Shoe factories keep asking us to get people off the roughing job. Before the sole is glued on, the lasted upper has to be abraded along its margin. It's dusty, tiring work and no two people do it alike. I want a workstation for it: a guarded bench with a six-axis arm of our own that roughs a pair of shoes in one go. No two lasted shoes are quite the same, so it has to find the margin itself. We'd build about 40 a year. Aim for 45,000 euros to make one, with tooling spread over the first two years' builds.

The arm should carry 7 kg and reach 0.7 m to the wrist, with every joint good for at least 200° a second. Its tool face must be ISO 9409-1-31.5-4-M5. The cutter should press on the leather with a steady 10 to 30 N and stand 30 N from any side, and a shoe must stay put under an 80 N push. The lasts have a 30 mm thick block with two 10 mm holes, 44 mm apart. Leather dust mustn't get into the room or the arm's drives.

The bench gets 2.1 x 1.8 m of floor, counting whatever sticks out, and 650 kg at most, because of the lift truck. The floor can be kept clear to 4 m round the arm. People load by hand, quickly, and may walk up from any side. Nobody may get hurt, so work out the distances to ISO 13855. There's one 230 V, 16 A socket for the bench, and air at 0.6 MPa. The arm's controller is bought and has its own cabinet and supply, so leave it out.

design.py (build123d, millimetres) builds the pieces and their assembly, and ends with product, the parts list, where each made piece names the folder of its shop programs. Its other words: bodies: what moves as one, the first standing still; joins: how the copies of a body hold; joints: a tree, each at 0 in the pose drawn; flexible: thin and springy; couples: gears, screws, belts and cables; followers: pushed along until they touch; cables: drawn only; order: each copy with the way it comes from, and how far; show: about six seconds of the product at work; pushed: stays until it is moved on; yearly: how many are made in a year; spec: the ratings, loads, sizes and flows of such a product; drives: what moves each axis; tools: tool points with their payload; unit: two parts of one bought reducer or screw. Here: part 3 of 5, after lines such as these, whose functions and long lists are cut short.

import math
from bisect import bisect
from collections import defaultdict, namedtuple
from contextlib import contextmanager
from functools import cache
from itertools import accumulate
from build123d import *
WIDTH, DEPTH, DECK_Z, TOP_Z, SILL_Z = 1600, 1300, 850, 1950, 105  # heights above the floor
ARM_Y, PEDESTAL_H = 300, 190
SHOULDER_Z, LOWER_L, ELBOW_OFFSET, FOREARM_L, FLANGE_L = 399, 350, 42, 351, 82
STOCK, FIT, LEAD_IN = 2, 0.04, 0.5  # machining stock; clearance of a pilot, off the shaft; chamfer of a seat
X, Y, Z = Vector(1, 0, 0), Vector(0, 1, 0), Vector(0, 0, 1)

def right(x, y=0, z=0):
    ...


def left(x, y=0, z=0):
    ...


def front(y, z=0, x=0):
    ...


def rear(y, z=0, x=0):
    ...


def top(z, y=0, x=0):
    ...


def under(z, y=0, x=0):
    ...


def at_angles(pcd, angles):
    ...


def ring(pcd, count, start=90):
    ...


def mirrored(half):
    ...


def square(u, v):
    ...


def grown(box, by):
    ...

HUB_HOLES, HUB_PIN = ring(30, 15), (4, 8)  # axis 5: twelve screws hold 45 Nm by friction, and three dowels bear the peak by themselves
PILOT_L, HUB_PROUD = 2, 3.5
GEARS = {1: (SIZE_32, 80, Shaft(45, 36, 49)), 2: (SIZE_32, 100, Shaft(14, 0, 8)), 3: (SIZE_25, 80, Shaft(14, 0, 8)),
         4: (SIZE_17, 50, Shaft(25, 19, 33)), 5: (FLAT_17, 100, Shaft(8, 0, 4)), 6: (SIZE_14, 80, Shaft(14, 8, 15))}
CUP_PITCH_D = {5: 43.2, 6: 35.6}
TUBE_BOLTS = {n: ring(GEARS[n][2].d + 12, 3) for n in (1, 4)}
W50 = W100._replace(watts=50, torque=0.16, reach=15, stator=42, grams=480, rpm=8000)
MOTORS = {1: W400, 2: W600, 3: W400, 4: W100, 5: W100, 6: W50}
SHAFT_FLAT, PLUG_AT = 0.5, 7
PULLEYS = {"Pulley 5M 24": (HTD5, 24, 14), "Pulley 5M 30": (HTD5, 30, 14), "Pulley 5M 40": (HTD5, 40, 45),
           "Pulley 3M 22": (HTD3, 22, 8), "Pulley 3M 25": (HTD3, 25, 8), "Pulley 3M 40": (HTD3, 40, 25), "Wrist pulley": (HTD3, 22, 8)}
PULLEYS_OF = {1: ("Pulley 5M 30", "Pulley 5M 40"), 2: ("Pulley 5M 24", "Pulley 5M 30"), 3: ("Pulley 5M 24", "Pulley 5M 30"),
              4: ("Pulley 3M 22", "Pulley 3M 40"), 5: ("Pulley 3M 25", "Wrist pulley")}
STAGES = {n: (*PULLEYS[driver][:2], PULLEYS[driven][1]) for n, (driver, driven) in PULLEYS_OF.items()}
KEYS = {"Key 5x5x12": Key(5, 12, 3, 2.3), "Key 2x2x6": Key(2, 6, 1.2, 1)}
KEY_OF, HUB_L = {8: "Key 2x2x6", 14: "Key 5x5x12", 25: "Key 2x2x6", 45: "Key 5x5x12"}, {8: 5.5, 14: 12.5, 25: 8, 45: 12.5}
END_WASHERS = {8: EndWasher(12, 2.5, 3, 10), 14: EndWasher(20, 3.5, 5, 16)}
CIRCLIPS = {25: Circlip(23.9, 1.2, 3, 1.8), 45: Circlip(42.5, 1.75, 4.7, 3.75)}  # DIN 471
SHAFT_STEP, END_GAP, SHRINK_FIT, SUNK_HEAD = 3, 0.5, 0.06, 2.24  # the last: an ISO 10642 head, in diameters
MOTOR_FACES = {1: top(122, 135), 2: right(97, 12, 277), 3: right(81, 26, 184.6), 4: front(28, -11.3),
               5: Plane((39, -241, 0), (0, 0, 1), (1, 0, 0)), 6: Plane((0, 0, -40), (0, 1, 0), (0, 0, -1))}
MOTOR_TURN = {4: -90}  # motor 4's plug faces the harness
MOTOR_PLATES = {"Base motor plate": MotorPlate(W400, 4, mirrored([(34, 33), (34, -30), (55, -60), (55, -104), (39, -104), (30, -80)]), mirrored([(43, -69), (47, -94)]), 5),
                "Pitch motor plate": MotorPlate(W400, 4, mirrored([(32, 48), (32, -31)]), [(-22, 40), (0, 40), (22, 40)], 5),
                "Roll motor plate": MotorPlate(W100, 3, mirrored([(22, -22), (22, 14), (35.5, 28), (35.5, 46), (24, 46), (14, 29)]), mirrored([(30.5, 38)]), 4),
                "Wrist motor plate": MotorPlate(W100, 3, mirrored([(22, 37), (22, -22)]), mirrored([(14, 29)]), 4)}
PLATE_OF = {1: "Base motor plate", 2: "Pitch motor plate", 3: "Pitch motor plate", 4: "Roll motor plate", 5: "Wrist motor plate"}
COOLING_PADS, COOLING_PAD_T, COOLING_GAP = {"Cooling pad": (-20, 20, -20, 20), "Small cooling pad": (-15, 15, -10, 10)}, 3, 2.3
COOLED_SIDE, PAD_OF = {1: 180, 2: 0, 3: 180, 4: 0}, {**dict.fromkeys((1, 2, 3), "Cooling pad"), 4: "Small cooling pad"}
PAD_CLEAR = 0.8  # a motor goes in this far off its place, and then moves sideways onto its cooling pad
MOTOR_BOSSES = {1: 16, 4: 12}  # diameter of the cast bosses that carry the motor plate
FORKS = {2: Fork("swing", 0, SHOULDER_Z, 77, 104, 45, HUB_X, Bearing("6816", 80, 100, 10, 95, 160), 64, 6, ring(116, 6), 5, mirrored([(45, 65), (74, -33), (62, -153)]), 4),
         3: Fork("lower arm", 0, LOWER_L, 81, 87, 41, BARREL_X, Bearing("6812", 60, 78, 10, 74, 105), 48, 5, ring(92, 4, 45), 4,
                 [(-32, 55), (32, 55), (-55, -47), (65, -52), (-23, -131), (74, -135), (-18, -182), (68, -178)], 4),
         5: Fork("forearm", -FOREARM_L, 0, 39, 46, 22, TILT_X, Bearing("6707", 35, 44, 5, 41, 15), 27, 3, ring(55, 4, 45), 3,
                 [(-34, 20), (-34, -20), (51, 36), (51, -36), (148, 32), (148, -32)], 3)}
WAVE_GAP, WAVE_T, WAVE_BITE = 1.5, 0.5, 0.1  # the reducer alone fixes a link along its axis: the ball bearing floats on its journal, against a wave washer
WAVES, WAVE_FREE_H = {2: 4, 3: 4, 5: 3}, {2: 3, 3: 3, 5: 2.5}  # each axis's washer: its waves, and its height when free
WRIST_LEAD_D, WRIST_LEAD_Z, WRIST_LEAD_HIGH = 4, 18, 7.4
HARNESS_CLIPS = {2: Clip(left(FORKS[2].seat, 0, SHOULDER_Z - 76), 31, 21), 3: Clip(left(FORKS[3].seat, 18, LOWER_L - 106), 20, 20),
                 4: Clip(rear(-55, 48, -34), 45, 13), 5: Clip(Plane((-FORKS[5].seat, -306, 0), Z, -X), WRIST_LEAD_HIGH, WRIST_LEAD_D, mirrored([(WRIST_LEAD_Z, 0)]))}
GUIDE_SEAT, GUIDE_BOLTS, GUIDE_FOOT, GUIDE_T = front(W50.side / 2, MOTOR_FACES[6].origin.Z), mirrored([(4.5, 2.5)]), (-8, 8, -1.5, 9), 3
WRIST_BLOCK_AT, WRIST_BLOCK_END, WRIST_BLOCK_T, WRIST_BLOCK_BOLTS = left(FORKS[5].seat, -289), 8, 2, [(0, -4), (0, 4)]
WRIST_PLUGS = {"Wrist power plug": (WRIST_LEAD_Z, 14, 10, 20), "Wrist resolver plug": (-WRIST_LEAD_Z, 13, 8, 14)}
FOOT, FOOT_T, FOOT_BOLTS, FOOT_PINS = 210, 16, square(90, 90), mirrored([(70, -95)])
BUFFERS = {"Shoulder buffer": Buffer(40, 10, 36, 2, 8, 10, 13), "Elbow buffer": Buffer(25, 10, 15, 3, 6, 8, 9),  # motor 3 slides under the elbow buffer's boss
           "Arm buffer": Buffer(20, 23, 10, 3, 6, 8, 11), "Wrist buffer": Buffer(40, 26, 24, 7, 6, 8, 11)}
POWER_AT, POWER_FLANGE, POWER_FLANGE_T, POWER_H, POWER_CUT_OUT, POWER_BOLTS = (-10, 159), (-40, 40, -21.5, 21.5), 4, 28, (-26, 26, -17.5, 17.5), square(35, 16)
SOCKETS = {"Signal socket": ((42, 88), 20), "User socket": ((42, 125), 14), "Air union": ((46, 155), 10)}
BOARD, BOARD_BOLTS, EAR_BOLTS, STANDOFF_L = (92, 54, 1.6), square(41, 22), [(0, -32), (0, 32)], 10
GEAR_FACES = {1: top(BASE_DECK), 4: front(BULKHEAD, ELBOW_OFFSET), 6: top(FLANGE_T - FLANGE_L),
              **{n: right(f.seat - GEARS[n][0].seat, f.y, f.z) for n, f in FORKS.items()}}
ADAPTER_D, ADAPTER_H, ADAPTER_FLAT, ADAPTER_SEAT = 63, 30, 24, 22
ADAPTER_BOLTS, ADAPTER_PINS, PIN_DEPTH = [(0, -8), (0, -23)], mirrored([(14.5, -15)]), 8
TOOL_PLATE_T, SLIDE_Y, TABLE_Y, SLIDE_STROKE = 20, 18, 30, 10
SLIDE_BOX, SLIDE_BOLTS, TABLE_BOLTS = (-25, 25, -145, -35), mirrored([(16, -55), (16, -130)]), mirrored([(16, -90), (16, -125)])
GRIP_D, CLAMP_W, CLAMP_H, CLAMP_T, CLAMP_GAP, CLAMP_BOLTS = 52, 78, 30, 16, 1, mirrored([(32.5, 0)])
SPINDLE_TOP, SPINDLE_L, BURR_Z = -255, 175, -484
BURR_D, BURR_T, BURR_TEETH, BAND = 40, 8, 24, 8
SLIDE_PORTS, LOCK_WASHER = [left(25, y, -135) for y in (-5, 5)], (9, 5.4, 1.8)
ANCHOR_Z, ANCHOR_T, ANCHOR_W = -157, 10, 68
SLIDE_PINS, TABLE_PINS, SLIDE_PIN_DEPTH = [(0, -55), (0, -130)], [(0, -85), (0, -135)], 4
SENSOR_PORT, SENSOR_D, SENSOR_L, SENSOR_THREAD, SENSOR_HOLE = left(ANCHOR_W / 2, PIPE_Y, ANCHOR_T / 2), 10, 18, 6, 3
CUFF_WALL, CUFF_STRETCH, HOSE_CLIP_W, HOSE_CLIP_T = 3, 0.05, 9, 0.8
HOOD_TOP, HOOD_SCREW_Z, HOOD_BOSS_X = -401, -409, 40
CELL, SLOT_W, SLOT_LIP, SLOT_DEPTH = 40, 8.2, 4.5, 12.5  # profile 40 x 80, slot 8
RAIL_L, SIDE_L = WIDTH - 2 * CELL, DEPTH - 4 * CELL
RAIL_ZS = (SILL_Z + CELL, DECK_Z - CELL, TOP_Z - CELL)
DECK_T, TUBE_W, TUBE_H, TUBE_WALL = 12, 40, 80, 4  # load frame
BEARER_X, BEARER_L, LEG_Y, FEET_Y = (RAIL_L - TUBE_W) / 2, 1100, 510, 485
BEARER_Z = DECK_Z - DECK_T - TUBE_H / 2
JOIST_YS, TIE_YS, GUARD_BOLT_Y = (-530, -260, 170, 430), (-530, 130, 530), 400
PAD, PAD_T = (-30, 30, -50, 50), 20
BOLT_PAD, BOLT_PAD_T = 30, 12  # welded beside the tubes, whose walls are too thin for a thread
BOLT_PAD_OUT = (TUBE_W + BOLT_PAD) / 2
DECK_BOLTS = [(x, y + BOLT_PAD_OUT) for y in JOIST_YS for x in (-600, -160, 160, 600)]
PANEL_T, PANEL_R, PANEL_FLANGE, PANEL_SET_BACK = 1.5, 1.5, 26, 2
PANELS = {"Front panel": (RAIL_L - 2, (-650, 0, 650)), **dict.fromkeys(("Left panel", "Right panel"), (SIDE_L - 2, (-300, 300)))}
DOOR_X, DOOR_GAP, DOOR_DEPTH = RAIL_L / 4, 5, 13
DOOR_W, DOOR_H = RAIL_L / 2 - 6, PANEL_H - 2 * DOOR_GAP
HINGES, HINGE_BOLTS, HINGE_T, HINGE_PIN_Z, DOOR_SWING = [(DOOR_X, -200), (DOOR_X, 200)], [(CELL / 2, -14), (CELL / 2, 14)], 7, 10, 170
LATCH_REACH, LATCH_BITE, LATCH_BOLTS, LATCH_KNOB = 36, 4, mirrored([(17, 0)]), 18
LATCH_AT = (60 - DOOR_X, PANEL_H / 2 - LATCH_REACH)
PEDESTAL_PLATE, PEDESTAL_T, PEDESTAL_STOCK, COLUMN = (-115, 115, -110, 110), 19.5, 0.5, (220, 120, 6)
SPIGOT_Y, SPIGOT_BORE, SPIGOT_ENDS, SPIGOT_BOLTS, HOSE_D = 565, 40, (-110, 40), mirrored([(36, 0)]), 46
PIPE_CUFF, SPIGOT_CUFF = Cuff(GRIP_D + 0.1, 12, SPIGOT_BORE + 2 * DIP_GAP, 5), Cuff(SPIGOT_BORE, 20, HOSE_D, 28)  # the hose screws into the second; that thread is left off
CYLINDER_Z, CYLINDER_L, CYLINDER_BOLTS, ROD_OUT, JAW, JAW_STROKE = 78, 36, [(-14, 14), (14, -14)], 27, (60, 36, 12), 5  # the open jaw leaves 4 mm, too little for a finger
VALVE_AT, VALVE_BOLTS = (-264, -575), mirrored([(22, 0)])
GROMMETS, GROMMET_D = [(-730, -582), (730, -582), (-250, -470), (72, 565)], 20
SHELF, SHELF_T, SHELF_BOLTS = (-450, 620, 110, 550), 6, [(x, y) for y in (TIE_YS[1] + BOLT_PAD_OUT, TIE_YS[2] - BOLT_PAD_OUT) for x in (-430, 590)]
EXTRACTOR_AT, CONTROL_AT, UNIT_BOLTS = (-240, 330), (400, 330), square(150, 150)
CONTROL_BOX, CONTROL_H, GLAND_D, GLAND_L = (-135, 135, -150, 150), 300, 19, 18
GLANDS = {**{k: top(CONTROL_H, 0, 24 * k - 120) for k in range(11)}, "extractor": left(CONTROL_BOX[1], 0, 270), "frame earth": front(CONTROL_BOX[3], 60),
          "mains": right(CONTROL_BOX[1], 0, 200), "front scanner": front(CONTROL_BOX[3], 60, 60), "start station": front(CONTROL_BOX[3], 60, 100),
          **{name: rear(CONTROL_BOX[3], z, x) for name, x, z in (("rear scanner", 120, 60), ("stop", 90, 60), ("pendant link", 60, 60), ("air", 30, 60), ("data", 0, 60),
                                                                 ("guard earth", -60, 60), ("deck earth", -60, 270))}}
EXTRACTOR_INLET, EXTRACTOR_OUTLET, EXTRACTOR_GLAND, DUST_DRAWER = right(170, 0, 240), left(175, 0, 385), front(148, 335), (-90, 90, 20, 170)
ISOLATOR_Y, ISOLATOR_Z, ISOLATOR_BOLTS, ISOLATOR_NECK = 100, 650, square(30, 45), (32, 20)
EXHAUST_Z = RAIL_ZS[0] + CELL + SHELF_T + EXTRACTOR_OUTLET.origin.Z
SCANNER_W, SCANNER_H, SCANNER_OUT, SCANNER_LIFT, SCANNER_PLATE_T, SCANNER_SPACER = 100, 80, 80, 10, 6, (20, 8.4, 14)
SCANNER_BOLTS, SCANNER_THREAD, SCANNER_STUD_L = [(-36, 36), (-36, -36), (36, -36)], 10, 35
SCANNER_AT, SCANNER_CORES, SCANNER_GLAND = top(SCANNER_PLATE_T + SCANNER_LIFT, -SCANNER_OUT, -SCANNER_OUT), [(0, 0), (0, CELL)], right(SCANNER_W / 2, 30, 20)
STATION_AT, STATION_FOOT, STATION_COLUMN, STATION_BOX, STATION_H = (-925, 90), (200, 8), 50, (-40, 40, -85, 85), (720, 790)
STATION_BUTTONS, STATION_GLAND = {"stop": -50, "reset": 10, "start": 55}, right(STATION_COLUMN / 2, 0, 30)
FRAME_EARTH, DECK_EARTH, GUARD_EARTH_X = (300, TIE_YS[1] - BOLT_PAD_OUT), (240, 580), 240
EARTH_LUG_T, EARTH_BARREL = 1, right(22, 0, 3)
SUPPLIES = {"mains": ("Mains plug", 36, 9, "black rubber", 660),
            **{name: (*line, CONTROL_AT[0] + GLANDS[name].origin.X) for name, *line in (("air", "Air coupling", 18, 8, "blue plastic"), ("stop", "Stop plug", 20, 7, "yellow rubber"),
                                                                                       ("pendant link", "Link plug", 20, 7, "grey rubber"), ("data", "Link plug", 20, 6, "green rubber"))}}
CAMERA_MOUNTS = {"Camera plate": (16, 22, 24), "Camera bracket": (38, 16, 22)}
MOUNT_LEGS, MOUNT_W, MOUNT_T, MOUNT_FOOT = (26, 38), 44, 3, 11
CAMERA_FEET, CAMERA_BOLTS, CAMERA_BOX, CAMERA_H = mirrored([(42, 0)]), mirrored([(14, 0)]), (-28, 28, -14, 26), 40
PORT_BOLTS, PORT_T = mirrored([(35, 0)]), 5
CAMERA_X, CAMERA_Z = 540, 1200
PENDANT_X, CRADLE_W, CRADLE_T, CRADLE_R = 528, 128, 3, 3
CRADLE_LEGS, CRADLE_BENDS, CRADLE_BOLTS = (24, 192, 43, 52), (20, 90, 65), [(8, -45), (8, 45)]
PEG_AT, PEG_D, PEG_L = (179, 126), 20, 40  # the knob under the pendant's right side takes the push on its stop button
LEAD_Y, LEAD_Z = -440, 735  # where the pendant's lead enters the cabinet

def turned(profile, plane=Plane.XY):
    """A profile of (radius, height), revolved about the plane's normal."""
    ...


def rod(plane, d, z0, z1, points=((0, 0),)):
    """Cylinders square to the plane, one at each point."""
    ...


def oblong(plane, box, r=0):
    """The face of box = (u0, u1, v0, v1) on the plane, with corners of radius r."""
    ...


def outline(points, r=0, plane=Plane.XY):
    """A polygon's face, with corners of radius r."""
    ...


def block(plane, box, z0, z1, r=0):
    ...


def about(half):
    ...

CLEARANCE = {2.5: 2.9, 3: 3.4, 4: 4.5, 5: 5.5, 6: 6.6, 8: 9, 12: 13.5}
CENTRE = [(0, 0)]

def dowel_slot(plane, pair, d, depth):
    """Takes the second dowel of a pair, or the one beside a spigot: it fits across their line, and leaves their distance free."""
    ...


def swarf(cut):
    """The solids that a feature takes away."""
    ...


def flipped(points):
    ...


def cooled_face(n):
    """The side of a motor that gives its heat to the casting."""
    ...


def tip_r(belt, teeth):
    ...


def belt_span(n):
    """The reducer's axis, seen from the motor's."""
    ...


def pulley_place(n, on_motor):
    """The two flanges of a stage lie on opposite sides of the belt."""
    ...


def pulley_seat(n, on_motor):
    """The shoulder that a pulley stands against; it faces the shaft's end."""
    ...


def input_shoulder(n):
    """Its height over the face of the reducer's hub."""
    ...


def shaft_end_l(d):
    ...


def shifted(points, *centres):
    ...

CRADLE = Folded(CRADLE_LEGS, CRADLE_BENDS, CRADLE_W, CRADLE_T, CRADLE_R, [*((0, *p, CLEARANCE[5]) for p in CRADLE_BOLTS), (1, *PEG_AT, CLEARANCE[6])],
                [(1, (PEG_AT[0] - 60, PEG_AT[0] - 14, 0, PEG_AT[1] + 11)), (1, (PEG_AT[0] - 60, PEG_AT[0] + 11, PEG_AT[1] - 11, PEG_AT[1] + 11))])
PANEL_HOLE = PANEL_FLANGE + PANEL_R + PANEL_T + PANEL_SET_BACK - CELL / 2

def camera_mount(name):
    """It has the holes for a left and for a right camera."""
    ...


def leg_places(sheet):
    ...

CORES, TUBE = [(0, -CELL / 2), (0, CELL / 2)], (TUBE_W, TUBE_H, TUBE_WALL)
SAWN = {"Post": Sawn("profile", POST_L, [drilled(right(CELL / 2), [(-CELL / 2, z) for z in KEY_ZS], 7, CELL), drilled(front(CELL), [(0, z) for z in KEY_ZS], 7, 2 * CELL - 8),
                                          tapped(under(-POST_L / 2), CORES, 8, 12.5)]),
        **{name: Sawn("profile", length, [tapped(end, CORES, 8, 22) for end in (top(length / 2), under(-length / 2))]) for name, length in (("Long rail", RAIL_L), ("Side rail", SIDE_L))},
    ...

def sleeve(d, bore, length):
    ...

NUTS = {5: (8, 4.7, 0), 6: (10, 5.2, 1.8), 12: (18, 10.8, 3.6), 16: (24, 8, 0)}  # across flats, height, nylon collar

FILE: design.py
def make_slot_nut(d):
    with BuildPart() as part:
        extrude(outline(mirrored([(3.9, -1), (3.9, -SLOT_LIP), (7.5, -SLOT_LIP), (7.5, -8), (5, -10.5)]), plane=Plane.YZ), 10, both=True)
        add(rod(Plane.XY, d, -11, 0), mode=Mode.SUBTRACT)
    return part.part


def make_bearing_ring(n, outer):
    """A sealed ball bearing's ring; the balls are a rib on the inner one"""
    b = FORKS[n].bearing
    mid, w, play = (b.bore + b.d) / 4 + 0.05 * outer, b.width, 0.05 * outer
    edge, c = (b.d / 2, -LEAD_IN) if outer else (b.bore / 2, LEAD_IN)
    return turned([(edge + c, 0), (mid, 0), (mid, w / 3 - play), (mid + 1, w / 3 - play), (mid + 1, 2 * w / 3 + play), (mid, 2 * w / 3 + play), (mid, w),
                   (edge + c, w), (edge, w - LEAD_IN), (edge, LEAD_IN)])


def make_wave_washer(n):
    """Its waves are drawn a little into bearing and shoulder."""
    b, rise = FORKS[n].bearing, WAVE_GAP + 2 * WAVE_BITE - WAVE_T
    strip = oblong(Plane.XZ, (b.bore / 2 + 0.1, b.bore / 2 + b.width / 4, -WAVE_BITE, WAVE_T - WAVE_BITE)).outer_wire()
    wave = Solid.make_loft([Rot(0, 0, a / WAVES[n]) * Pos(0, 0, rise * math.sin(math.radians(a / 2)) ** 2) * strip for a in range(90, 451, 30)])
    with BuildPart() as part:
        with PolarLocations(0, WAVES[n]):
            add(wave)
    return part.part


def make_key(name, longer=0, higher=0):
    """It lies on its keyway's floor, with the square end at the origin."""
    w, length, *_ = KEYS[name]
    return lump([*rod(Plane.XY, w, 0, w + higher, [(0, w / 2 - length)]), block(Plane.XY, (-w / 2, w / 2, w / 2 - length, longer), 0, w + higher)])


def key_seat(d):
    return right(d / 2 - KEYS[KEY_OF[d]].in_shaft, 0, HUB_L[d] - END_GAP).location


def shaft_end(shoulder, d):
    """Adds a pulley's seat to the shaft that is being built: keyway, and tapped centre or circlip groove."""
    length = shaft_end_l(d)
    add(rod(shoulder, d + (SHRINK_FIT if d in CIRCLIPS else -FIT / 4), 0, length))
    add(shoulder.location * key_seat(d) * make_key(KEY_OF[d], length, SHAFT_STEP), mode=Mode.SUBTRACT)
    if d in CIRCLIPS:
        add(shoulder.offset(HUB_L[d]).location * sleeve(d + 1, CIRCLIPS[d].groove, CIRCLIPS[d].t + 0.1), mode=Mode.SUBTRACT)
    else:
        add(rod(shoulder, END_WASHERS[d].screw, length - END_WASHERS[d].screw_l, length), mode=Mode.SUBTRACT)


def make_end_washer(d):
    w = END_WASHERS[d]
    bore, mouth = CLEARANCE[w.screw] / 2, SUNK_HEAD * w.screw / 2
    return turned([(bore, 0), (w.d / 2, 0), (w.d / 2, w.t), (mouth, w.t), (bore, w.t - mouth + bore)])


def make_circlip(d):
    """Its lugs are left off"""
    c = CIRCLIPS[d]
    return lump([sleeve(c.groove + 2 * c.wide, c.groove, c.t)], [block(Plane.XY, (-d, 0, -c.wide / 2, c.wide / 2), 0, c.t)])


def make_reducer_part(n, which):
    """Hub, ring, lip seal or wave generator of a strain-wave unit; teeth and rollers are left off"""
    gear, _, shaft = GEARS[n]
    r, s, p, c = (gear.hub - FIT) / 2, (shaft.d + SHAFT_STEP * (n in STAGES)) / 2, 0.05, LEAD_IN
    high, race, roller, cam = gear.length * 0.8, gear.length * 0.55, (gear.body - gear.hub) / 4, 0.38 * gear.hub
    floor, rim = gear.length * 0.55, [(r, race + roller), (r, high)]
    if n in CUP_PITCH_D:
        race, cup, cam = gear.seat - roller - 1, CUP_PITCH_D[n] / 2, CUP_PITCH_D[n] / 2 - 1.2
        rim = [(r, race + roller), (r, floor - 0.6), (cup, floor - 0.6), (cup, high)]
    with BuildPart() as part:
        if which == "hub":
            add(turned([(s + p, 0), (r - c, 0), (r, c), (r, race - roller), (r + roller, race), *rim, (cam + 0.6, high), (cam + 0.6, floor), (s + p, floor)]))
            add(rod(Plane.XY, gear.hub_screw, 0, gear.thread + 1, gear.hub_bolts) + rod(Plane.XY, HUB_PIN[0], 0, gear.thread - 1, gear.hub_pins), mode=Mode.SUBTRACT)
        elif which == "seal":
            lip = r - 0.15 * roller
            add(turned([(lip, HUB_PROUD), (r + roller, HUB_PROUD), (r + roller, HUB_PROUD + 2.5), (lip, HUB_PROUD + 2.5)]))
        elif which == "ring":
            body, cap = (gear.body - FIT) / 2, (gear.cap - FIT) / 2
            add(turned([(r + roller, HUB_PROUD), (body - c, HUB_PROUD), (body, HUB_PROUD + c), (body, gear.seat), (gear.d / 2, gear.seat), (gear.d / 2, gear.back), (cap, gear.back),
                        (cap, gear.length - c), (cap - c, gear.length), (s + p, gear.length), (s + p, high + p), (cam + p, high + p), (cam + p, floor + 0.5), (cam + 0.5, floor + 0.5),
                        (cam + 0.5, high + p), (rim[-1][0] + p, high + p), *[(u + p, v - p) for u, v in rim[-2:0:-1]],
                        (r + p, race + roller), (r + roller + p, race), (r + p, race - roller), (r + p, HUB_PROUD + 2.5), (r + roller, HUB_PROUD + 2.5)]))
            add(rod(Plane.XY, CLEARANCE[gear.screw], gear.seat, gear.back, gear.bolts), mode=Mode.SUBTRACT)
            if n in TUBE_BOLTS:
                add(rod(top(gear.length), 3, -4.8, 0, TUBE_BOLTS[n]), mode=Mode.SUBTRACT)
        else:
            outer_end = input_shoulder(n) if n in STAGES else gear.length
            add(rod(Plane.XY, 2 * s, *sorted((shaft.inner_end, outer_end))) + rod(Plane.XY, 2 * cam, floor + p, high))
            if n in STAGES:
                shaft_end((under if n in TUBE_BOLTS else top)(outer_end), shaft.d)
            if shaft.bore:
                add(rod(Plane.XY, shaft.bore, -gear.length, gear.length), mode=Mode.SUBTRACT)
            if n not in STAGES:
                add(block(Plane.XY, (shaft.bore / 2 - SHAFT_FLAT + FIT / 2, shaft.bore / 2, -3, 3), shaft.inner_end, outer_end))
    return part.part


def flange_holes(motor):
    return ring(2 * math.hypot(*motor.bolts[0]), 4, 45)


def make_motor_part(motor, which):
    """Stator, brake (with the power socket), resolver (with its own socket) or rotor of a servomotor. The smallest has two flying leads instead."""
    h, s, magnets, p = motor.side / 2, (motor.shaft - FIT / 2) / 2, motor.side / 4, 0.05
    z1, z2, z3 = (-z for z in accumulate((motor.stator, motor.brake, motor.resolver)))
    journal = 2 * s if motor == W50 else motor.shaft + SHAFT_STEP
    with BuildPart() as part:
        if which == "stator":
            add([block(Plane.XY, (-h, h, -h, h), z1, 0, 6), *rod(Plane.XY, motor.pilot - FIT, 0, 2.5)])
            add(rod(Plane.XY, 2 * (s + p), z1, -8) + rod(Plane.XY, journal + 2 * p, -8, 3) + rod(Plane.XY, 2 * magnets + 1, z1 + 6, -8), mode=Mode.SUBTRACT)
            add(rod(Plane.XY, motor.screw, -10, 0, flange_holes(motor)) + rod(GUIDE_SEAT, 3, -6, 0, GUIDE_BOLTS * (motor == W50)), mode=Mode.SUBTRACT)
        elif which == "brake":
            add([*rod(Plane.XY, motor.side - 6, z2, z1), block(top(z1 - PLUG_AT), (-7, 7, -h, 6 - h), -5, 5)])
            add(rod(Plane.XY, 2 * s + 1, z2, z1) + rod(Plane.XY, 2 * magnets + 7, z2 + 4.7, z2 + 8.3), mode=Mode.SUBTRACT)
        elif which == "resolver":
            add(turned([(s + 0.5, z2), (h - 6, z2), (h - 6, z3 + 2), (h - 8, z3), (0, z3), (0, z3 + 3), (s + 0.5, z3 + 3)]))
            if motor != W50:
                add(block(top(z2 - PLUG_AT), (-5, 5, -h, 8 - h), -4, 4))
        else:
            add(rod(Plane.XY, 2 * s, z3 + 4, motor.reach) + rod(Plane.XY, 2 * magnets, z1 + 6 + p, -8 - p) + rod(Plane.XY, 2 * magnets + 6, z2 + 5, z2 + 8))
            if motor == W50:
                add(block(Plane.XY, (motor.shaft / 2 - SHAFT_FLAT, h, -s, s), 5, motor.reach), mode=Mode.SUBTRACT)
            else:
                add(rod(Plane.XY, journal, -9, motor.reach))
                shaft_end(top(motor.reach), motor.shaft)
    return part.part


def lump(solids, less=()):
    with BuildPart() as part:
        add(solids)
        if less:
            add(less, mode=Mode.SUBTRACT)
    return part.part


SOCKET_TAIL, HOSE_EYE_Z = 12, 96
HOSE_CRANK = 15  # the holder's stem is cranked away from the elbow, so that the forearm's sockets pass its eye however it swivels
HOSE_EYE = Vector(*at_angles(2 * HOSE_CRANK, [135])[0], HOSE_EYE_Z)


def make_socket(name):
    r = SOCKETS[name][1] / 2
    return turned([(0, -SOCKET_TAIL), (r, -SOCKET_TAIL), (r, 0), (r + 2.5, 0), (r + 2.5, 3), (r, 3), (r, r + 4), (r - 2, r + 4), (r - 2, 4), (0, 4)])


def make_eared_box(width, high):
    """Battery pack or harness plug block, on two ears."""
    return lump([block(Plane.XY, (-6, 6, -37, 37), 0, BOARD[2], 3), block(Plane.XY, (-width / 2, width / 2, -27, 27), 0, high, 3)], rod(Plane.XY, CLEARANCE[3], 0, 2, EAR_BOLTS))


def make_harness_clip(n):
    _, high, eye, _ = HARNESS_CLIPS[n]
    return lump([*rod(Plane.XY, 4, -5, 0), *rod(Plane.XY, 8, 0, high - eye / 2 + 1), *rod(rear(0, high), eye + 3, -4.5, 4.5)], rod(rear(0, high), eye, -5, 5))


def make_cooling_pad(name):
    return lump([block(Plane.XY, COOLING_PADS[name], 0, COOLING_PAD_T, 3)])


def wrist_socket(name):
    """The mouth of a wrist connector, and its plug's section and length."""
    z, wide, high, length = WRIST_PLUGS[name]
    return left(length + 4 - WRIST_BLOCK_END, z, WRIST_LEAD_HIGH), (-wide / 2, wide / 2, -high / 2, high / 2), length


def make_wrist_socket_block():
    with BuildPart() as part:
        add(block(Plane.XY, (-WRIST_BLOCK_END, WRIST_BLOCK_END, -WRIST_LEAD_Z, WRIST_LEAD_Z), 0, WRIST_BLOCK_T))
        for mouth, box, length in map(wrist_socket, WRIST_PLUGS):
            u0, u1, _, v1 = grown(box, 1)
            add([block(mouth, (u0, u1, -WRIST_LEAD_HIGH, v1), -length - 4, 0), block(mouth, (-2, 2, v1, v1 + 0.6), -3, -1)])
            add(block(mouth, box, -length / 2, 0), mode=Mode.SUBTRACT)
        add(rod(Plane.XY, CLEARANCE[3], 0, WRIST_BLOCK_T, WRIST_BLOCK_BOLTS), mode=Mode.SUBTRACT)
    return part.part


def make_wrist_plug(name):
    """Its latch hooks over the socket's barb."""
    mouth, box, length = wrist_socket(name)
    latch = [(-2, 2, box[3] + low, box[3] + 2.4) for low in (0, 1.6, 1)]
    return lump([block(mouth, box, -length / 2, length / 2), block(mouth, latch[0], 1, 3), block(mouth, latch[1], -3, 6), block(mouth, latch[2], -4.5, -3)])


def make_power_socket():
    """Bulkhead housing with its insert and locking lever."""
    lever = [block(Plane.XY, box, 10, 22) for box in ((-31, -29, -4, 29), (29, 31, -4, 29), (-31, 31, 26, 29))]
    return lump([block(Plane.XY, POWER_FLANGE, 0, POWER_FLANGE_T, 4), block(Plane.XY, (-28.5, 28.5, -20, 20), 0, POWER_H, 4), block(Plane.XY, grown(POWER_CUT_OUT, -0.5), -SOCKET_TAIL, 0, 2),
                 *rod(right(0, 0, 16), 6, -30, 30), *lever], [block(Plane.XY, POWER_CUT_OUT, 16, POWER_H, 2), *rod(Plane.XY, CLEARANCE[4], 0, POWER_FLANGE_T, POWER_BOLTS)])

def make_buffer(name):
    b = BUFFERS[name]
    return turned([(0, -b.stud), (b.screw / 2, -b.stud), (b.screw / 2, 0), (b.d / 2, 0), (b.d / 2, b.high - b.flank), (b.tip / 2, b.high), (0, b.high)])


def make_hose_holder():
    eye = Plane(HOSE_EYE, -X, Y)
    with BuildPart() as stem:
        with BuildLine():
            FilletPolyline(Z * 10, Z * 22, HOSE_EYE - Z * 44, HOSE_EYE - Z * 29, radius=20)
        with BuildSketch(top(10)):
            Circle(5)
        sweep()
    return lump([turned([(0, -11), (4, -11), (4, 0), (7.5, 0), (7.5, 8), (5, 10), (0, 10)]), stem.part, *rod(eye, HOSE_D + 16, -5, 5)], rod(eye, HOSE_D + 8, -9, 9))


def locating_holes(face, pair):
    """Body and table of the slide each come with one round and one oblong locating hole"""
    deep = SLIDE_PIN_DEPTH + 1
    return rod(face, 5, -deep, 0, pair[:1]) + swarf(dowel_slot(face, pair, 5, deep))


def make_slide_body():
    return lump([block(front(0), SLIDE_BOX, -ADAPTER_FLAT, SLIDE_Y - 0.1, 2), block(front(0), (-6, 6, *SLIDE_BOX[2:]), 0, SLIDE_Y + 5), *(s for p in SLIDE_PORTS for s in rod(p, 9, 0, 18))],
                rod(rear(ADAPTER_FLAT), 6, -11, 0, SLIDE_BOLTS) + locating_holes(rear(ADAPTER_FLAT), SLIDE_PINS))


def make_slide_table():
    return lump([block(front(0), (*SLIDE_BOX[:3], SLIDE_BOX[3] - SLIDE_STROKE), SLIDE_Y, TABLE_Y, 2)],
                [block(front(0), (-6.05, 6.05, -200, 0), 0, SLIDE_Y + 5.05), *rod(front(TABLE_Y), 6, -11, 0, TABLE_BOLTS), *locating_holes(front(TABLE_Y), TABLE_PINS)])


def make_vacuum_sensor():
    r = SENSOR_D / 2
    return turned([(0, -SENSOR_THREAD), (2.5, -SENSOR_THREAD), (2.5, 0), (r, 0), (r, SENSOR_L - 2), (r - 2, SENSOR_L), (0, SENSOR_L)])


def make_spindle_body():
    r = GRIP_D / 2
    return turned([(0, 0), (r - 4, 0), (r, -4), (r, 6 - SPINDLE_L), (r - 8, -SPINDLE_L), (8.05, -SPINDLE_L), (8.05, 30 - SPINDLE_L), (0, 30 - SPINDLE_L)])


def make_spindle_shaft():
    return turned([(0, 29.9), (8, 29.9), (8, -12), (9.5, -12), (9.5, -25), (5.7, -25), (4.2, -7), (3.2, -7), (3.2, -5), (0, -5)])


def make_spindle_collet():
    """ER11, drawn as the nut closes it."""
    return lump([turned([(2.98, -25), (5.7, -25), (4.2, -7), (2.98, -7)])], [block(Plane.XY, box, -25, -10) for box in ((-6, 6, -0.3, 0.3), (-0.3, 0.3, -6, 6))])


def make_burr():
    """The slide presses the ring of teeth on its face onto the shoe's margin."""
    r, face = BURR_D / 2, -BURR_T / 2
    flank = lambda x: Wire.make_polygon([(x, 0, face - 0.1), (x, 0, face + 1.5), (x, 6 * x / BURR_TEETH, face - 0.1)])
    gullet = Solid.make_loft([flank(r - BAND - 1), flank(r + 1)], ruled=True)
    with BuildPart() as part:
        add(turned([(0, face + 2), (r - BAND, face + 2), (r - BAND, face), (r, face), (r, 0), (6, -face), (0, -face)]))
        add([Rot(0, 0, 360 * k / BURR_TEETH) * gullet for k in range(BURR_TEETH)], mode=Mode.SUBTRACT)
        add(rod(Plane.XY, 6, 0, SPINDLE_TOP - SPINDLE_L - 5 - BURR_Z))
    return part.part


def make_cuff(cuff):
    """Stretched over a pipe's end."""
    r, seat_r = max(cuff.pipe, cuff.bore) / 2 + CUFF_WALL, (1 - CUFF_STRETCH) * cuff.pipe / 2
    return turned([(seat_r, -cuff.seat), (r, -cuff.seat), (r, cuff.lip), (cuff.bore / 2, cuff.lip), (cuff.bore / 2, 0), (seat_r, 0)])


def make_hose_clip():
    """Drawn tight, a little into the cuff."""
    bore = HOSE_D + 2 * CUFF_WALL - 0.4
    return lump([*rod(Plane.XY, bore + 2 * HOSE_CLIP_T, 0, HOSE_CLIP_W), *rod(rear(0, HOSE_CLIP_W / 2, bore / 2 + 4.3), 8, -11, 11)], rod(Plane.XY, bore, 0, HOSE_CLIP_W))


THUMB_L = HOOD_BOSS_X - GRIP_D / 2 + 2


def make_insert():
    return turned([(3, 0), (3.5, 0), (3.5, -8), (3, -8)])


def make_thumb_screw():
    return turned([(0, -THUMB_L), (3, -THUMB_L), (3, 0), (5, 0), (5, 4), (9, 5), (9, 13), (7, 15), (0, 15)])


def make_cylinder_body():
    return lump([block(Plane.XY, (-20, 20, -25, 25), 0, CYLINDER_L, 3)], rod(Plane.XY, CLEARANCE[5], 0, CYLINDER_L, CYLINDER_BOLTS) + rod(Plane.XY, 12.1, 0, 6)
                + rod(Plane.XY, 25.1, 6, 12 + JAW_STROKE) + rod(top(CYLINDER_L), 9, -5, 0, CYLINDER_BOLTS))


def make_cylinder_rod():
    return lump(rod(Plane.XY, 12, -ROD_OUT, 7 + JAW_STROKE) + rod(top(JAW_STROKE), 25, 6, 12), rod(top(-ROD_OUT), 6, 0, 12))


def make_camera():
    lens = rear(CAMERA_BOX[3], CAMERA_H / 2)
    return lump([block(Plane.XY, CAMERA_BOX, 0, CAMERA_H, 4), *rod(lens, 28, 0, 6)], rod(lens, 22, 4, 6) + rod(Plane.XY, 4, 0, 9, CAMERA_BOLTS))


def make_scanner():
    """The cone on top is its window."""
    waist = SCANNER_H / 2
    return lump([block(Plane.XY, about(SCANNER_W / 2), 0, waist, 10), turned([(0, waist), (42, waist), (47, SCANNER_H - 6), (47, SCANNER_H), (0, SCANNER_H)]),
                 *rod(SCANNER_GLAND, 14, 0, GLAND_L)], rod(Plane.XY, 5, 0, SCANNER_THREAD + 2, SCANNER_BOLTS))


def make_start_station():
    (wide, t), (low, high) = STATION_FOOT, STATION_H
    return lump([block(Plane.XY, about(wide / 2), 0, t, 12), block(Plane.XY, about(STATION_COLUMN / 2), 0, low, 4), block(Plane.XY, STATION_BOX, low, high, 8),
                 *rod(STATION_GLAND, GLAND_D, 0, GLAND_L)], rod(Plane.XY, 11, 0, t, square(wide / 2 - 20, wide / 2 - 20)))


def make_station_button(which):
    return turned([(0, 0), (14, 0), (14, 8), (11, 8), *([(11, 18), (20, 19), (20, 27), (12, 31), (0, 32)] if which == "stop" else [(11, 11), (0, 11)])])


def make_isolator():
    return lump([block(Plane.XY, (-42, 42, -60, 60), 0, 56, 8), *rod(Plane.XY, 60, 56, 62), block(Plane.XY, (-7, 7, -28, 28), 62, 82, 5), *rod(Plane.XY, ISOLATOR_NECK[0], -ISOLATOR_NECK[1], 0)],
                rod(Plane.XY, 4, 0, 8, ISOLATOR_BOLTS))


def make_hinge_leaf(on_door):
    pin = rear(0, HINGE_PIN_Z)
    if on_door:
        return lump([block(Plane.XY, (-30, -8, -25, 25), 0, HINGE_T, 3), block(Plane.XY, (-10, 0, -12, 12), 1, HINGE_T), *rod(pin, 14, -12, 12)],
                    rod(pin, 6.1, -12, 12) + rod(Plane.XY, 5, 0, HINGE_T, flipped(HINGE_BOLTS)))
    knuckles = [s for a, b in ((-25, -12.05), (12.05, 25)) for s in (block(Plane.XY, (0, 12, a, b), 1, HINGE_T), *rod(pin, 14, a, b))]
    return lump([block(Plane.XY, (8, 30, -25, 25), 0, HINGE_T, 3), *knuckles, *rod(pin, 6, -25, 25)], rod(Plane.XY, CLEARANCE[5], 0, HINGE_T, HINGE_BOLTS))


def make_latch(cam):
    """Case or cam; heights from the inside of the door."""
    slot, half = PANEL_T - CELL / 2, SLOT_W / 2 - 0.1
    if cam:
        return lump([block(top(slot), (-8, 8, -8, LATCH_REACH + LATCH_BITE), -half, half, 3), *rod(Plane.XY, 10, slot, 1), *rod(Plane.XY, LATCH_KNOB, 0.05, 6), block(Plane.XY, (-2.5, 2.5, -8, 8), 6, 22, 2)])
    return lump([block(Plane.XY, (-23, 23, -14, 14), slot + half + 0.05, 0, 4)], rod(Plane.XY, 10.1, slot, 0) + rod(Plane.XY, 4, -8, 0, LATCH_BOLTS))


def make_peg():
    r = PEG_D / 2
    return turned([(3, 0), (r, 0), (r, PEG_L - 3), (r - 3, PEG_L), (0, PEG_L), (0, 9), (3, 9)])


def make_valve_block():
    return lump([block(Plane.XY, (-28, 28, -18, 18), 0, 30, 3)], rod(Plane.XY, CLEARANCE[4], 0, 30, VALVE_BOLTS) + rod(Plane.XY, 8, 22, 30, VALVE_BOLTS))


def make_grommet(t):
    r = GROMMET_D / 2
    return turned([(r - 2, 2), (r + 3, 2), (r + 3, 0), (r, 0), (r, -t), (r + 0.7, -t), (r - 0.5, -t - 3), (r - 2, -t - 3)])


def make_earth_lug():
    return lump([*rod(Plane.XY, 15, 0, EARTH_LUG_T), block(Plane.XY, (0, 16, -2, 2), 0, EARTH_LUG_T), *rod(EARTH_BARREL, 5.6, -10, 0)], rod(Plane.XY, 8.4, 0, EARTH_LUG_T))


def make_plug(d):
    """Mains plug or air coupling, from the cord's end."""
    return turned([(0, 0), (6, 0), (7, 15), (d / 2, 25), (d / 2, 45), (d / 3, 45), (d / 3, 60), (0, 60)])


def make_deck_spigot():
    return lump([block(Plane.XY, (-46, 46, -28, 28), 0, 4, 12), *rod(Plane.XY, SPIGOT_BORE, *SPIGOT_ENDS)], rod(Plane.XY, SPIGOT_BORE - 3, *SPIGOT_ENDS) + rod(Plane.XY, CLEARANCE[6], 0, 4, SPIGOT_BOLTS))


def make_levelling_foot():
    return turned([(0, 0), (40, 0), (40, 8), (14, 22), (12, 34), (8, 34), (8, SILL_Z - 2), (0, SILL_Z - 2)])


def on_feet(solids, less=()):
    return lump([block(Plane.XY, (-165, 165, -165, 165), 0, 4, 12), *solids], [*rod(Plane.XY, CLEARANCE[6], 0, 4, UNIT_BOLTS), *less])


def make_extractor():
    """Its dust drawer pulls out toward the left door; it is drawn shut"""
    ports = (EXTRACTOR_INLET, EXTRACTOR_OUTLET)
    return on_feet([turned([(0, 0), (140, 0), (140, 320), (148, 320), (148, 350), (110, 460), (0, 470)]), *(s for at in ports for s in rod(at, SPIGOT_BORE, -55, 0)),
                    block(rear(100), DUST_DRAWER, 0, 50, 10), block(rear(150, DUST_DRAWER[3] - 30), (-50, 50, -6, 6), 0, 22, 4), *rod(EXTRACTOR_GLAND, GLAND_D, -5, GLAND_L)],
                   [s for at in ports for s in rod(at, SPIGOT_BORE - 3, -70, 0)])


def make_control_box():
    return on_feet([block(Plane.XY, CONTROL_BOX, 0, CONTROL_H, 6), *(s for at in GLANDS.values() for s in rod(at, GLAND_D, 0, GLAND_L))])


PENDANT_T, SCREEN = 46, (-72, 62, 68, 165)


def make_pendant_part(which):
    """Lies on the holder's back; the origin is the middle of its lower edge."""
    face = top(PENDANT_T)
    with BuildPart() as part:
        if which == "case":
            extrude(outline([(-62, 0), (64, 0), (70, 26), (142, 26), (168, 84), (166, 160), (140, 194), (84, 194), (70, 186), (-96, 186), (-116, 160), (-112, 84)], 16), PENDANT_T, dir=(0, 0, 1))
            fillet(part.edges().filter_by(Plane.XY), 8)
            add(turned([(0, 105), (8, 105), (8, 120), (5, 140), (0, 140)], left(0, 108, PENDANT_T / 2)))
            add(block(face, SCREEN, -1, 0, 2), mode=Mode.SUBTRACT)
        elif which == "screen":
            add(block(face, SCREEN, -1, 0, 2))
        elif which == "keypad":
            extrude(outline([(68, 52), (128, 52), (134, 84), (100, 100), (100, 132), (118, 150), (112, 178), (68, 172)], 7, face), 1, dir=(0, 0, 1))
            add(rod(face, 12, 0, 2.5, [(80, 66), (98, 64), (116, 66), (84, 86), (104, 82), (82, 140), (82, 158), (101, 160)]))
        elif which == "joystick":
            add(turned([(0, 0), (21, 0), (17, 6), (6, 10), (6, 20), (12, 24), (11, 32), (0, 34)], top(PENDANT_T, 116, 130)))
        else:
            add(turned([(0, 0), (10, 0), (10, 8), (17, 9), (17, 16), (10, 20), (0, 21)], rear(194, 28, 113)))
    return part.part


# ---------------------------------------------------------------- where each copy goes, in the order of assembly
# Screws and sockets of arm and head go in with thread locker. Paint is kept off the seats of earth lugs and panel screws.
Link = namedtuple("Link", "body at")
ARM = Pos(0, ARM_Y, DECK_Z + PEDESTAL_H)
ELBOW_Z, WRIST_Z = SHOULDER_Z + LOWER_L, SHOULDER_Z + LOWER_L + ELBOW_OFFSET
BENCH = Link("frame", Location())
LINKS = BASE, SWING, LOWER, HOUSING, FOREARM, TILT, FLANGE = (
    Link("frame", ARM), Link("swing", ARM), Link("lower arm", ARM * Pos(0, 0, SHOULDER_Z)), Link("elbow housing", ARM * Pos(0, 0, ELBOW_Z)),
    Link("forearm", ARM * Pos(0, 0, WRIST_Z)), Link("tilt body", ARM * Pos(0, -FOREARM_L, WRIST_Z)), Link("flange", ARM * Pos(0, -FOREARM_L, WRIST_Z - FLANGE_L)))
HEAD_SLIDE, CUTTER = Link("head", FLANGE.at), Link("cutter", FLANGE.at)
PLACES, BODIES, JOINS, ORDER = defaultdict(list), defaultdict(list), [], []
OPEN_STEPS = [ORDER]


def numbers(vector):
    return [round(v, 4) for v in vector]


def copy(name, link, place=Plane.XY):
    PLACES[name].append(link.at * (place.location if isinstance(place, Plane) else place))
    BODIES[link.body].append(f"{name}-{len(PLACES[name])}")
    return BODIES[link.body][-1]


def step(names, way, travel, then=()):
    """then: the further moves of their way out, where they stand in a corner."""
    route = {"path": [numbers(move) for move in (way * travel, *then)]} if then else {"from": numbers(way), "travel": travel}
    OPEN_STEPS[-1].append({"put": names, **route})
    return names


def put(name, link, plane=Plane.XY, points=CENTRE, way=None, travel=60, join=None, then=()):
    """Fits a copy at each point of the plane; they come in along its normal unless way says otherwise."""
    names = step([copy(name, link, plane.location * Pos(u, v)) for u, v in points], plane.z_dir if way is None else way, travel, then)
    JOINS.extend([c, *join] for c in names if join)
    return names


def screws(d, length, link, plane, points=CENTRE, kind="Cap", then=()):
    put(f"{kind} screw M{d}x{length}", link, plane, points, travel=length + 2, then=then)


@contextmanager
def group(name, way, travel, then=()):
    """What is put inside is built aside, and then comes in as one."""
    OPEN_STEPS.append([])
    yield
    ORDER.append({"group": name, "steps": OPEN_STEPS.pop()})
    step(["@" + name], way, travel, then)


def weld(names, others):
    JOINS.extend([a, b, "weld"] for a in names for b in others)


def fit_rail(name, plane, nuts=()):
    """The screws in a rail's ends slide down the posts' slots; nuts: (thread, face, points)."""
    half = SAWN[name].length / 2
    with group(f"{name.lower()} {len(PLACES[name]) + 1}", Z, TOP_Z - plane.origin.Z + 2 * CELL):
        put(name, BENCH, plane)
        for d, face, points in nuts:
            for p in sorted(points, key=lambda p: face.from_local_coords(p).dot(plane.z_dir)):
                put(f"Slot nut M{d}", BENCH, face, [p], plane.z_dir, 2 * half)
        for end in (top(half + SLOT_LIP), under(-half - SLOT_LIP)):
            screws(8, 20, BENCH, Plane(plane.location * end.location), CORES, "Button")


def along_y(plane):
    return Plane(plane.origin, Y, plane.z_dir)


POST_X, POST_Y, RAIL_Y = (WIDTH - CELL) / 2, DEPTH / 2 - CELL, (DEPTH - CELL) / 2
PANEL_LOW, PANEL_HIGH = RAIL_ZS[0] + CELL, RAIL_ZS[1] - CELL
CAMERA_SEATS = [top(DECK_Z, -RAIL_Y, s * CAMERA_X) for s in (-1, 1)] + [Plane((s * RAIL_L / 2, CELL / 2 - POST_Y, CAMERA_Z), Z * s, X * -s) for s in (-1, 1)]
CRADLE_AT = Plane((PENDANT_X, -DEPTH / 2, DECK_Z - CELL / 2 + CRADLE_BOLTS[0][0]), -Z, -Y)
PENDANT_AT = Plane(CRADLE_AT.location * leg_places(CRADLE)[1] * Pos(CRADLE_LEGS[1] + CRADLE_R, 0, CRADLE_T) * Rot(0, 0, 90))
PENDANT_PORT = Plane((WIDTH / 2, LEAD_Y, RAIL_ZS[1] - CELL / 2), Y, X)
DOORS, SHELF_Z = rear(DEPTH / 2, (PANEL_LOW + PANEL_HIGH) / 2), PANEL_LOW + SHELF_T
EARTHS = {"frame earth": top(PANEL_LOW, *FRAME_EARTH[::-1]), "deck earth": under(DECK_Z - DECK_T, *DECK_EARTH[::-1]), "guard earth": top(PANEL_LOW, RAIL_Y, GUARD_EARTH_X)}
ISOLATOR, EXHAUST = right(WIDTH / 2 - PANEL_SET_BACK, ISOLATOR_Y, ISOLATOR_Z), left(WIDTH / 2 - PANEL_SET_BACK, EXTRACTOR_AT[1], EXHAUST_Z)
HOSE_ENDS = [(top(DECK_Z + SPIGOT_ENDS[1], SPIGOT_Y), "Deck spigot-2"), (under(DECK_Z + SPIGOT_ENDS[0], SPIGOT_Y), "Deck spigot-2"),
             *((Plane(Pos(*EXTRACTOR_AT, SHELF_Z) * port.location), "Extractor-1") for port in (EXTRACTOR_INLET, EXTRACTOR_OUTLET)),
             (right(*EXHAUST.offset(SPIGOT_ENDS[0]).origin), "Deck spigot-1")]
SCANNER_SEATS = [Plane((s * POST_X, s * RAIL_Y, SILL_Z - SCANNER_SPACER[2] - SCANNER_PLATE_T), X * -s, Z) for s in (-1, 1)]
SENSOR_AT = Plane(Pos(0, 0, ANCHOR_Z - ANCHOR_T) * SENSOR_PORT.location)


def door_face(k):
    """The right door is the left one upside down."""
    return Plane(DOORS.location * Rot(0, 0, 180 * (k - 1)) * Pos(DOOR_X, 0))


def camera_places(k):
    """The name and place of the k-th camera's mount, and the camera's own place."""
    name = list(CAMERA_MOUNTS)[k // 2]
    mount = CAMERA_SEATS[k].location * Rot(0, 0, 90) * Pos(-MOUNT_FOOT, 0)
    _, turn, along = CAMERA_MOUNTS[name]
    return name, Plane(mount), Plane(mount * leg_places(camera_mount(name))[1] * Pos(along, 0, MOUNT_T) * Rot(0, 0, (turn if k % 2 else -turn) - 90))


def gland(name):
    """The mouth of a gland of the control box."""
    return Plane(Pos(*CONTROL_AT, SHELF_Z) * GLANDS[name].offset(GLAND_L).location)


def supply_end(name):
    """Where a supply line's plug lies on the floor, behind the bench."""
    return rear(DEPTH / 2 + 10, SUPPLIES[name][1] / 2, SUPPLIES[name][4])


def fit_joists(z, ys, beams, bolts):
    joists = put("Joist", BENCH, right(0, 0, z), [(y, 0) for y in ys], Z, 100)
    weld(joists, beams)
    for joist, y in zip(joists, ys):
        if beside := [p for p in bolts if abs(p[1] - y) == BOLT_PAD_OUT]:
            put("Bolt pad", BENCH, top(z + TUBE_H / 2 - BOLT_PAD_T), beside, join=(joist, "weld"))


def fit_cuff(link, end, pipe, away):
    """The cuff is stretched on by hand"""
    with group(f"cuff {len(PLACES['Spigot cuff']) + 1}", end.z_dir, SPIGOT_CUFF.seat + 2, (away * 400,)):
        cuff, = put("Spigot cuff", link, end, join=(pipe, "press"))
        put("Hose clip", link, end.offset(-(SPIGOT_CUFF.seat + HOSE_CLIP_W) / 2), way=-end.z_dir, travel=20, join=(cuff, "clamp"))


def fit_door(k):
    face, door = door_face(k), Link(f"door {k}", BENCH.at)
    inside = Plane(face.offset(-PANEL_T).origin, face.x_dir, -face.z_dir)
    with group(f"door {k}", -face.y_dir, LATCH_BITE + 0.5, (Y * 60,)):
        put("Service panel", door, Plane(face.location * Plane((0, -DOOR_H / 2, -DOOR_DEPTH), Z, Y).location))
        step([copy(name, link, face.offset(-PANEL_T).location * Pos(*LATCH_AT)) for name, link in (("Latch", door), ("Latch cam", Link(f"latch {k}", BENCH.at)))], -Y, 40)
        for at in HINGES:
            step([copy(name, link, face.location * Pos(*at)) for name, link in (("Hinge frame leaf", BENCH), ("Hinge door leaf", door))], Y, 20)
        screws(5, 8, door, inside, [(u, -v) for u, v in shifted(flipped(HINGE_BOLTS), *HINGES)], "Button")
        screws(4, 8, door, face, shifted(LATCH_BOLTS, LATCH_AT), "Button")
    screws(5, 16, BENCH, face.offset(HINGE_T), shifted(HINGE_BOLTS, *HINGES), "Button")


def fit_scanner(k):
    face = SCANNER_SEATS[k]
    scanner, nut = Plane(face.location * SCANNER_AT.location), NUTS[5][1]
    put("Scanner spacer", BENCH, face.offset(SCANNER_PLATE_T), SCANNER_CORES, -Z, 20)
    put("Scanner plate", BENCH, face, way=-Z, travel=20)
    screws(8, 30, BENCH, Plane(face.origin, face.x_dir, -Z), [(u, -v) for u, v in SCANNER_CORES], "Button")
    with group(f"scanner {k + 1}", Z, 40):
        put("Safety scanner", BENCH, scanner)
        screws(5, SCANNER_STUD_L, BENCH, Plane(scanner.offset(SCANNER_THREAD - SCANNER_STUD_L).origin, face.x_dir, -Z), [(u, -v) for u, v in SCANNER_BOLTS], "Set")
        put("Nut M5", BENCH, scanner.offset(-SCANNER_LIFT), SCANNER_BOLTS, -Z, 30)
    put("Nut M5", BENCH, scanner.offset(-SCANNER_LIFT - SCANNER_PLATE_T - nut), SCANNER_BOLTS, -Z, 30)


def build_bench():
    lengthwise = lambda x, z: (front if x > 0 else rear)(0, z, x)
    sills = step([copy("Sill", BENCH, lengthwise(x, RAIL_ZS[0])) for x in (BEARER_X, -BEARER_X)], Z, 60)
    fit_joists(RAIL_ZS[0], TIE_YS, sills, [*SHELF_BOLTS, FRAME_EARTH])
    bearers = []
    for sill, x in zip(sills, (BEARER_X, -BEARER_X)):
        corners = [(x, -LEG_Y), (x, LEG_Y)]
        put("Foot pad", BENCH, top(SILL_Z - PAD_T), [(x, -FEET_Y), (x, FEET_Y)], -Z, join=(sill, "weld"))
        legs = put("Leg", BENCH, top((BEARER_Z + RAIL_ZS[0]) / 2), corners, join=(sill, "weld"))
        bearers += put("Bearer", BENCH, lengthwise(x, BEARER_Z), way=Z)
        weld(bearers[-1:], legs)
    fit_joists(BEARER_Z, JOIST_YS, bearers, DECK_BOLTS)
    for k, at in enumerate(square(BEARER_X, FEET_Y), 1):
        with group(f"foot {k}", -Z, 25):
            put("Levelling foot", BENCH, points=[at])
            put("Nut M16", BENCH, top(SILL_Z - PAD_T - NUTS[16][1]), [at])
    side_bolts, front_bolts = ([(u, 0) for u in PANELS[name][1]] for name in ("Left panel", "Front panel"))
    guard_bolts = mirrored([(GUARD_BOLT_Y, 0)])
    for s in (-1, 1):
        x = s * POST_X
        inner = [Plane((s * RAIL_L / 2, 0, z), Y, X * -s) for z in (RAIL_ZS[0] + CELL / 2, RAIL_ZS[1] - CELL / 2)]
        ledges = [along_y(top(PANEL_LOW, 0, x)), along_y(under(PANEL_HIGH, 0, x))]
        with group("left guard" if s < 0 else "right guard", X * s, 100):
            put("Post", BENCH, top((TOP_Z + SILL_Z) / 2, -POST_Y, x))
            put("Post", BENCH, Plane((x, POST_Y, (TOP_Z + SILL_Z) / 2), -X, Z))
            for p in sorted(CAMERA_FEET, key=lambda p: s * p[0]):
                put("Slot nut M5", BENCH, CAMERA_SEATS[2 + (s > 0)], [p], Z, TOP_Z - CAMERA_Z + 60)
            for p in sorted(shifted(HINGE_BOLTS, *HINGES), key=lambda p: -s * p[1]):
                put("Slot nut M5", BENCH, Plane(door_face(1 + (s > 0)).from_local_coords(p), Z, Y), way=Z, travel=TOP_Z)
            fit_scanner(s > 0)
            fit_rail("Side rail", front(0, RAIL_ZS[0], x), [(8, inner[0], guard_bolts), (5, ledges[0], side_bolts)])
            fit_rail("Side rail", front(0, RAIL_ZS[1], x), [(8, inner[1], guard_bolts), (5, ledges[1], side_bolts), *[(5, PENDANT_PORT, PORT_BOLTS)] * (s > 0)])
            fit_rail("Side rail", front(0, RAIL_ZS[2], x))
            put("Left panel" if s < 0 else "Right panel", BENCH, Plane((x - s * PANEL_HOLE, 0, PANEL_LOW), X * s, Z), way=X * s)
            for ledge in ledges:
                screws(5, 12, BENCH, ledge.offset(PANEL_T), side_bolts, "Button")
            if s < 0:
                put("Deck spigot", BENCH, EXHAUST, travel=130)
                screws(6, 16, BENCH, EXHAUST.offset(4), SPIGOT_BOLTS)
                put("Nut M6", BENCH, right(*EXHAUST.offset(-PANEL_T).origin), SPIGOT_BOLTS, travel=20)
            else:
                put("Isolator", BENCH, ISOLATOR)
                screws(4, 8, BENCH, Plane(ISOLATOR.offset(-PANEL_T).origin, Y, -X), ISOLATOR_BOLTS, "Button")
        for face in inner:
            screws(8, 16, BENCH, face.offset(TUBE_WALL), guard_bolts, then=(face.z_dir * TUBE_W,))
    ledges = [top(PANEL_LOW, -RAIL_Y), under(PANEL_HIGH, -RAIL_Y)]
    cradle_nuts = (5, front(DEPTH / 2, DECK_Z - CELL / 2, PENDANT_X), [(v, 0) for _, v in CRADLE_BOLTS])
    fit_rail("Long rail", right(0, -RAIL_Y, RAIL_ZS[0]), [(5, ledges[0], front_bolts)])
    fit_rail("Long rail", right(0, -RAIL_Y, RAIL_ZS[1]), [(5, ledges[1], front_bolts), cradle_nuts, (5, top(DECK_Z, -RAIL_Y), shifted(CAMERA_FEET, (-CAMERA_X, 0), (CAMERA_X, 0)))])
    fit_rail("Long rail", right(0, RAIL_Y, RAIL_ZS[0]), [(8, EARTHS["guard earth"], CENTRE)])
    fit_rail("Long rail", right(0, RAIL_Y, RAIL_ZS[1]))
    put("Front panel", BENCH, Plane((0, PANEL_HOLE - RAIL_Y, PANEL_LOW), -Y, Z), way=-Y)
    for ledge in ledges:
        screws(5, 12, BENCH, ledge.offset(PANEL_T), front_bolts, "Button", then=(Y * 50, Z * 800))
    put("Shelf", BENCH, top(PANEL_LOW), way=Y, travel=600)
    screws(8, 16, BENCH, top(SHELF_Z), SHELF_BOLTS)
    for name, at in (("Extractor", EXTRACTOR_AT), ("Control box", CONTROL_AT)):
        put(name, BENCH, top(SHELF_Z), [at], Y, 600)
        screws(6, 10, BENCH, top(SHELF_Z + 4), shifted(UNIT_BOLTS, at))
    put("Deck", BENCH, top(DECK_Z - DECK_T), travel=1200)
    screws(8, 20, BENCH, top(DECK_Z), DECK_BOLTS, "Button")
    put("Grommet", BENCH, top(DECK_Z), GROMMETS, join=("Deck-1", "snap"))
    put("Deck spigot", BENCH, top(DECK_Z, SPIGOT_Y), travel=130)
    screws(6, 16, BENCH, top(DECK_Z + 4, SPIGOT_Y), SPIGOT_BOLTS)
    for end, pipe in HOSE_ENDS:
        fit_cuff(BENCH, end, pipe, Y)
    for face in EARTHS.values():
        put("Earth lug", BENCH, face, travel=90, then=(X * -100, Y * 600))
        screws(8, 12, BENCH, face.offset(EARTH_LUG_T), then=(face.z_dir * 80, X * -100, Y * 600))
    put("Panel grommet", BENCH, right(WIDTH / 2 - PANEL_SET_BACK, LEAD_Y, LEAD_Z), join=("Right panel-1", "snap"))
    for name, (plug_name, *_) in SUPPLIES.items():
        put(plug_name, BENCH, supply_end(name))
    step([copy("Start station", BENCH, Pos(*STATION_AT)), *(copy(f"Station {which} button", BENCH, Pos(*STATION_AT) * Pos(0, y, STATION_H[1])) for which, y in STATION_BUTTONS.items())], -X, 100)
    for k in (1, 2):
        fit_door(k)
    put("Dowel 6x16", BASE, under(PIN_DEPTH - PEDESTAL_H), FOOT_PINS, Z, join=("Deck-1", "press"))
    with group("pedestal", Z, 100):
        plates = put("Pedestal plate", BASE, under(PEDESTAL_T - PEDESTAL_H))
        column = put("Pedestal column", BASE, top(-PEDESTAL_H / 2))
        plates = plates + put("Pedestal plate", BASE, top(-PEDESTAL_T))
        weld(plates, column)
    screws(12, 30, BASE, top(PEDESTAL_T - PEDESTAL_H), FOOT_BOLTS)


def reducer(n, way, travel):
    parent, child, face = LINKS[n - 1], LINKS[n], GEAR_FACES[n]
    hub, outer = (parent, child) if n in TUBE_BOLTS else (child, parent)
    names = [copy(f"Reducer {n} {which}", Link(on.body, parent.at), face) for which, on in (("ring", outer), ("seal", outer), ("hub", hub))]
    wave = copy(f"Reducer {n} wave generator", Link(f"input {n}", parent.at), Plane(face.origin, MOTOR_FACES[n].x_dir, face.z_dir))
    step([*names, wave], way, travel)


def motor(n, way, travel):
    parent, name = LINKS[n - 1], f"Motor {MOTORS[n].watts} W"
    names = [copy(f"{name} {which}", parent, MOTOR_FACES[n].location * Rot(0, 0, MOTOR_TURN.get(n, 0))) for which in ("stator", "brake", "resolver")]
    names.append(copy(f"{name} rotor", Link(f"rotor {n}" if n in STAGES else f"input {n}", parent.at), MOTOR_FACES[n]))
    DRIVEN_BY[n] = step(names, way, travel)[::3]


def motor_socket(n, resolver=False):
    m = MOTORS[n]
    return Plane(MOTOR_FACES[n].location * Rot(0, 0, MOTOR_TURN.get(n, 0)) * front(m.side / 2, -m.stator - m.brake * resolver - PLUG_AT).location)


def make_belt(n):
    """Its teeth are left off"""
    belt, *teeth = STAGES[n]
    span, (a, b) = math.hypot(*belt_span(n)), (tip_r(belt, t) for t in teeth)
    lean = math.asin((b - a) / span)
    with BuildPart() as part:
        for more, mode in ((belt.back, Mode.ADD), (0, Mode.SUBTRACT)):
            with BuildSketch():
                for y, r in ((0, a + more), (span, b + more)):
                    with Locations((0, y)):
                        Circle(r)
                add(outline(mirrored([(r * math.cos(lean), y - r * math.sin(lean)) for y, r in ((0, a + more), (span, b + more))])))
            extrude(amount=belt.width / 2, both=True, mode=mode)
    return part.part


def fit_pulley(n, on_motor):
    link, name, shoulder = Link(f"{'rotor' if on_motor else 'input'} {n}", LINKS[n - 1].at), PULLEYS_OF[n][not on_motor], pulley_seat(n, on_motor)
    d = PULLEYS[name][2]
    shaft, hub_end = DRIVEN_BY[n][1] if on_motor else f"Reducer {n} wave generator-1", shoulder.offset(HUB_L[d])
    put(KEY_OF[d], link, Plane(shoulder.location * key_seat(d)), way=shoulder.z_dir, travel=30)
    WHEELS[n] += put(name, link, pulley_place(n, on_motor), way=shoulder.z_dir, travel=30, join=(shaft, "press") if d in CIRCLIPS else None)
    if d in CIRCLIPS:
        put(f"Circlip {d}", link, hub_end, travel=20, join=(shaft, "snap"))
    else:
        washer = END_WASHERS[d]
        put(f"End washer {d}", link, hub_end, travel=20)
        screws(washer.screw, washer.screw_l, link, hub_end.offset(washer.t), kind="Countersunk")

def fit_belt_drive(n):
    link, face, plate = LINKS[n - 1], MOTOR_FACES[n], MOTOR_PLATES[PLATE_OF[n]]
    behind = Plane(face.origin, -face.x_dir, -face.z_dir)
    way = Y if n in MOTOR_BOSSES else X
    with group(f"drive {n}", *((-cooled_face(n).z_dir, PAD_CLEAR, (way * 180,)) if n in COOLED_SIDE else (way, 180))):
        motor(n, face.z_dir, 20)
        put(PLATE_OF[n], link, face)
        screws(plate.motor.screw, 2 * plate.motor.screw + 2, link, face.offset(plate.t), plate.motor.bolts, "Button")
        fit_pulley(n, True)
        if n in COOLED_SIDE:
            put(PAD_OF[n], link, cooled_face(n), join=(DRIVEN_BY[n][0], "glue"))
    screws(plate.screw, 2 * plate.screw + 2, link, behind if n in MOTOR_BOSSES else face.offset(plate.t), plate.slots, "Button")
    (u, v), belt = belt_span(n), STAGES[n][0]
    middle = pulley_place(n, True).offset(belt.flange + belt.face / 2)
    # The endless belt is slipped over the pulleys with the motor slack
    OPEN_STEPS[-1].append({"put": [copy(f"Belt {n}", link, middle.location * Rot(0, 0, math.degrees(math.atan2(-u, v))))], "in_place": "wound"})
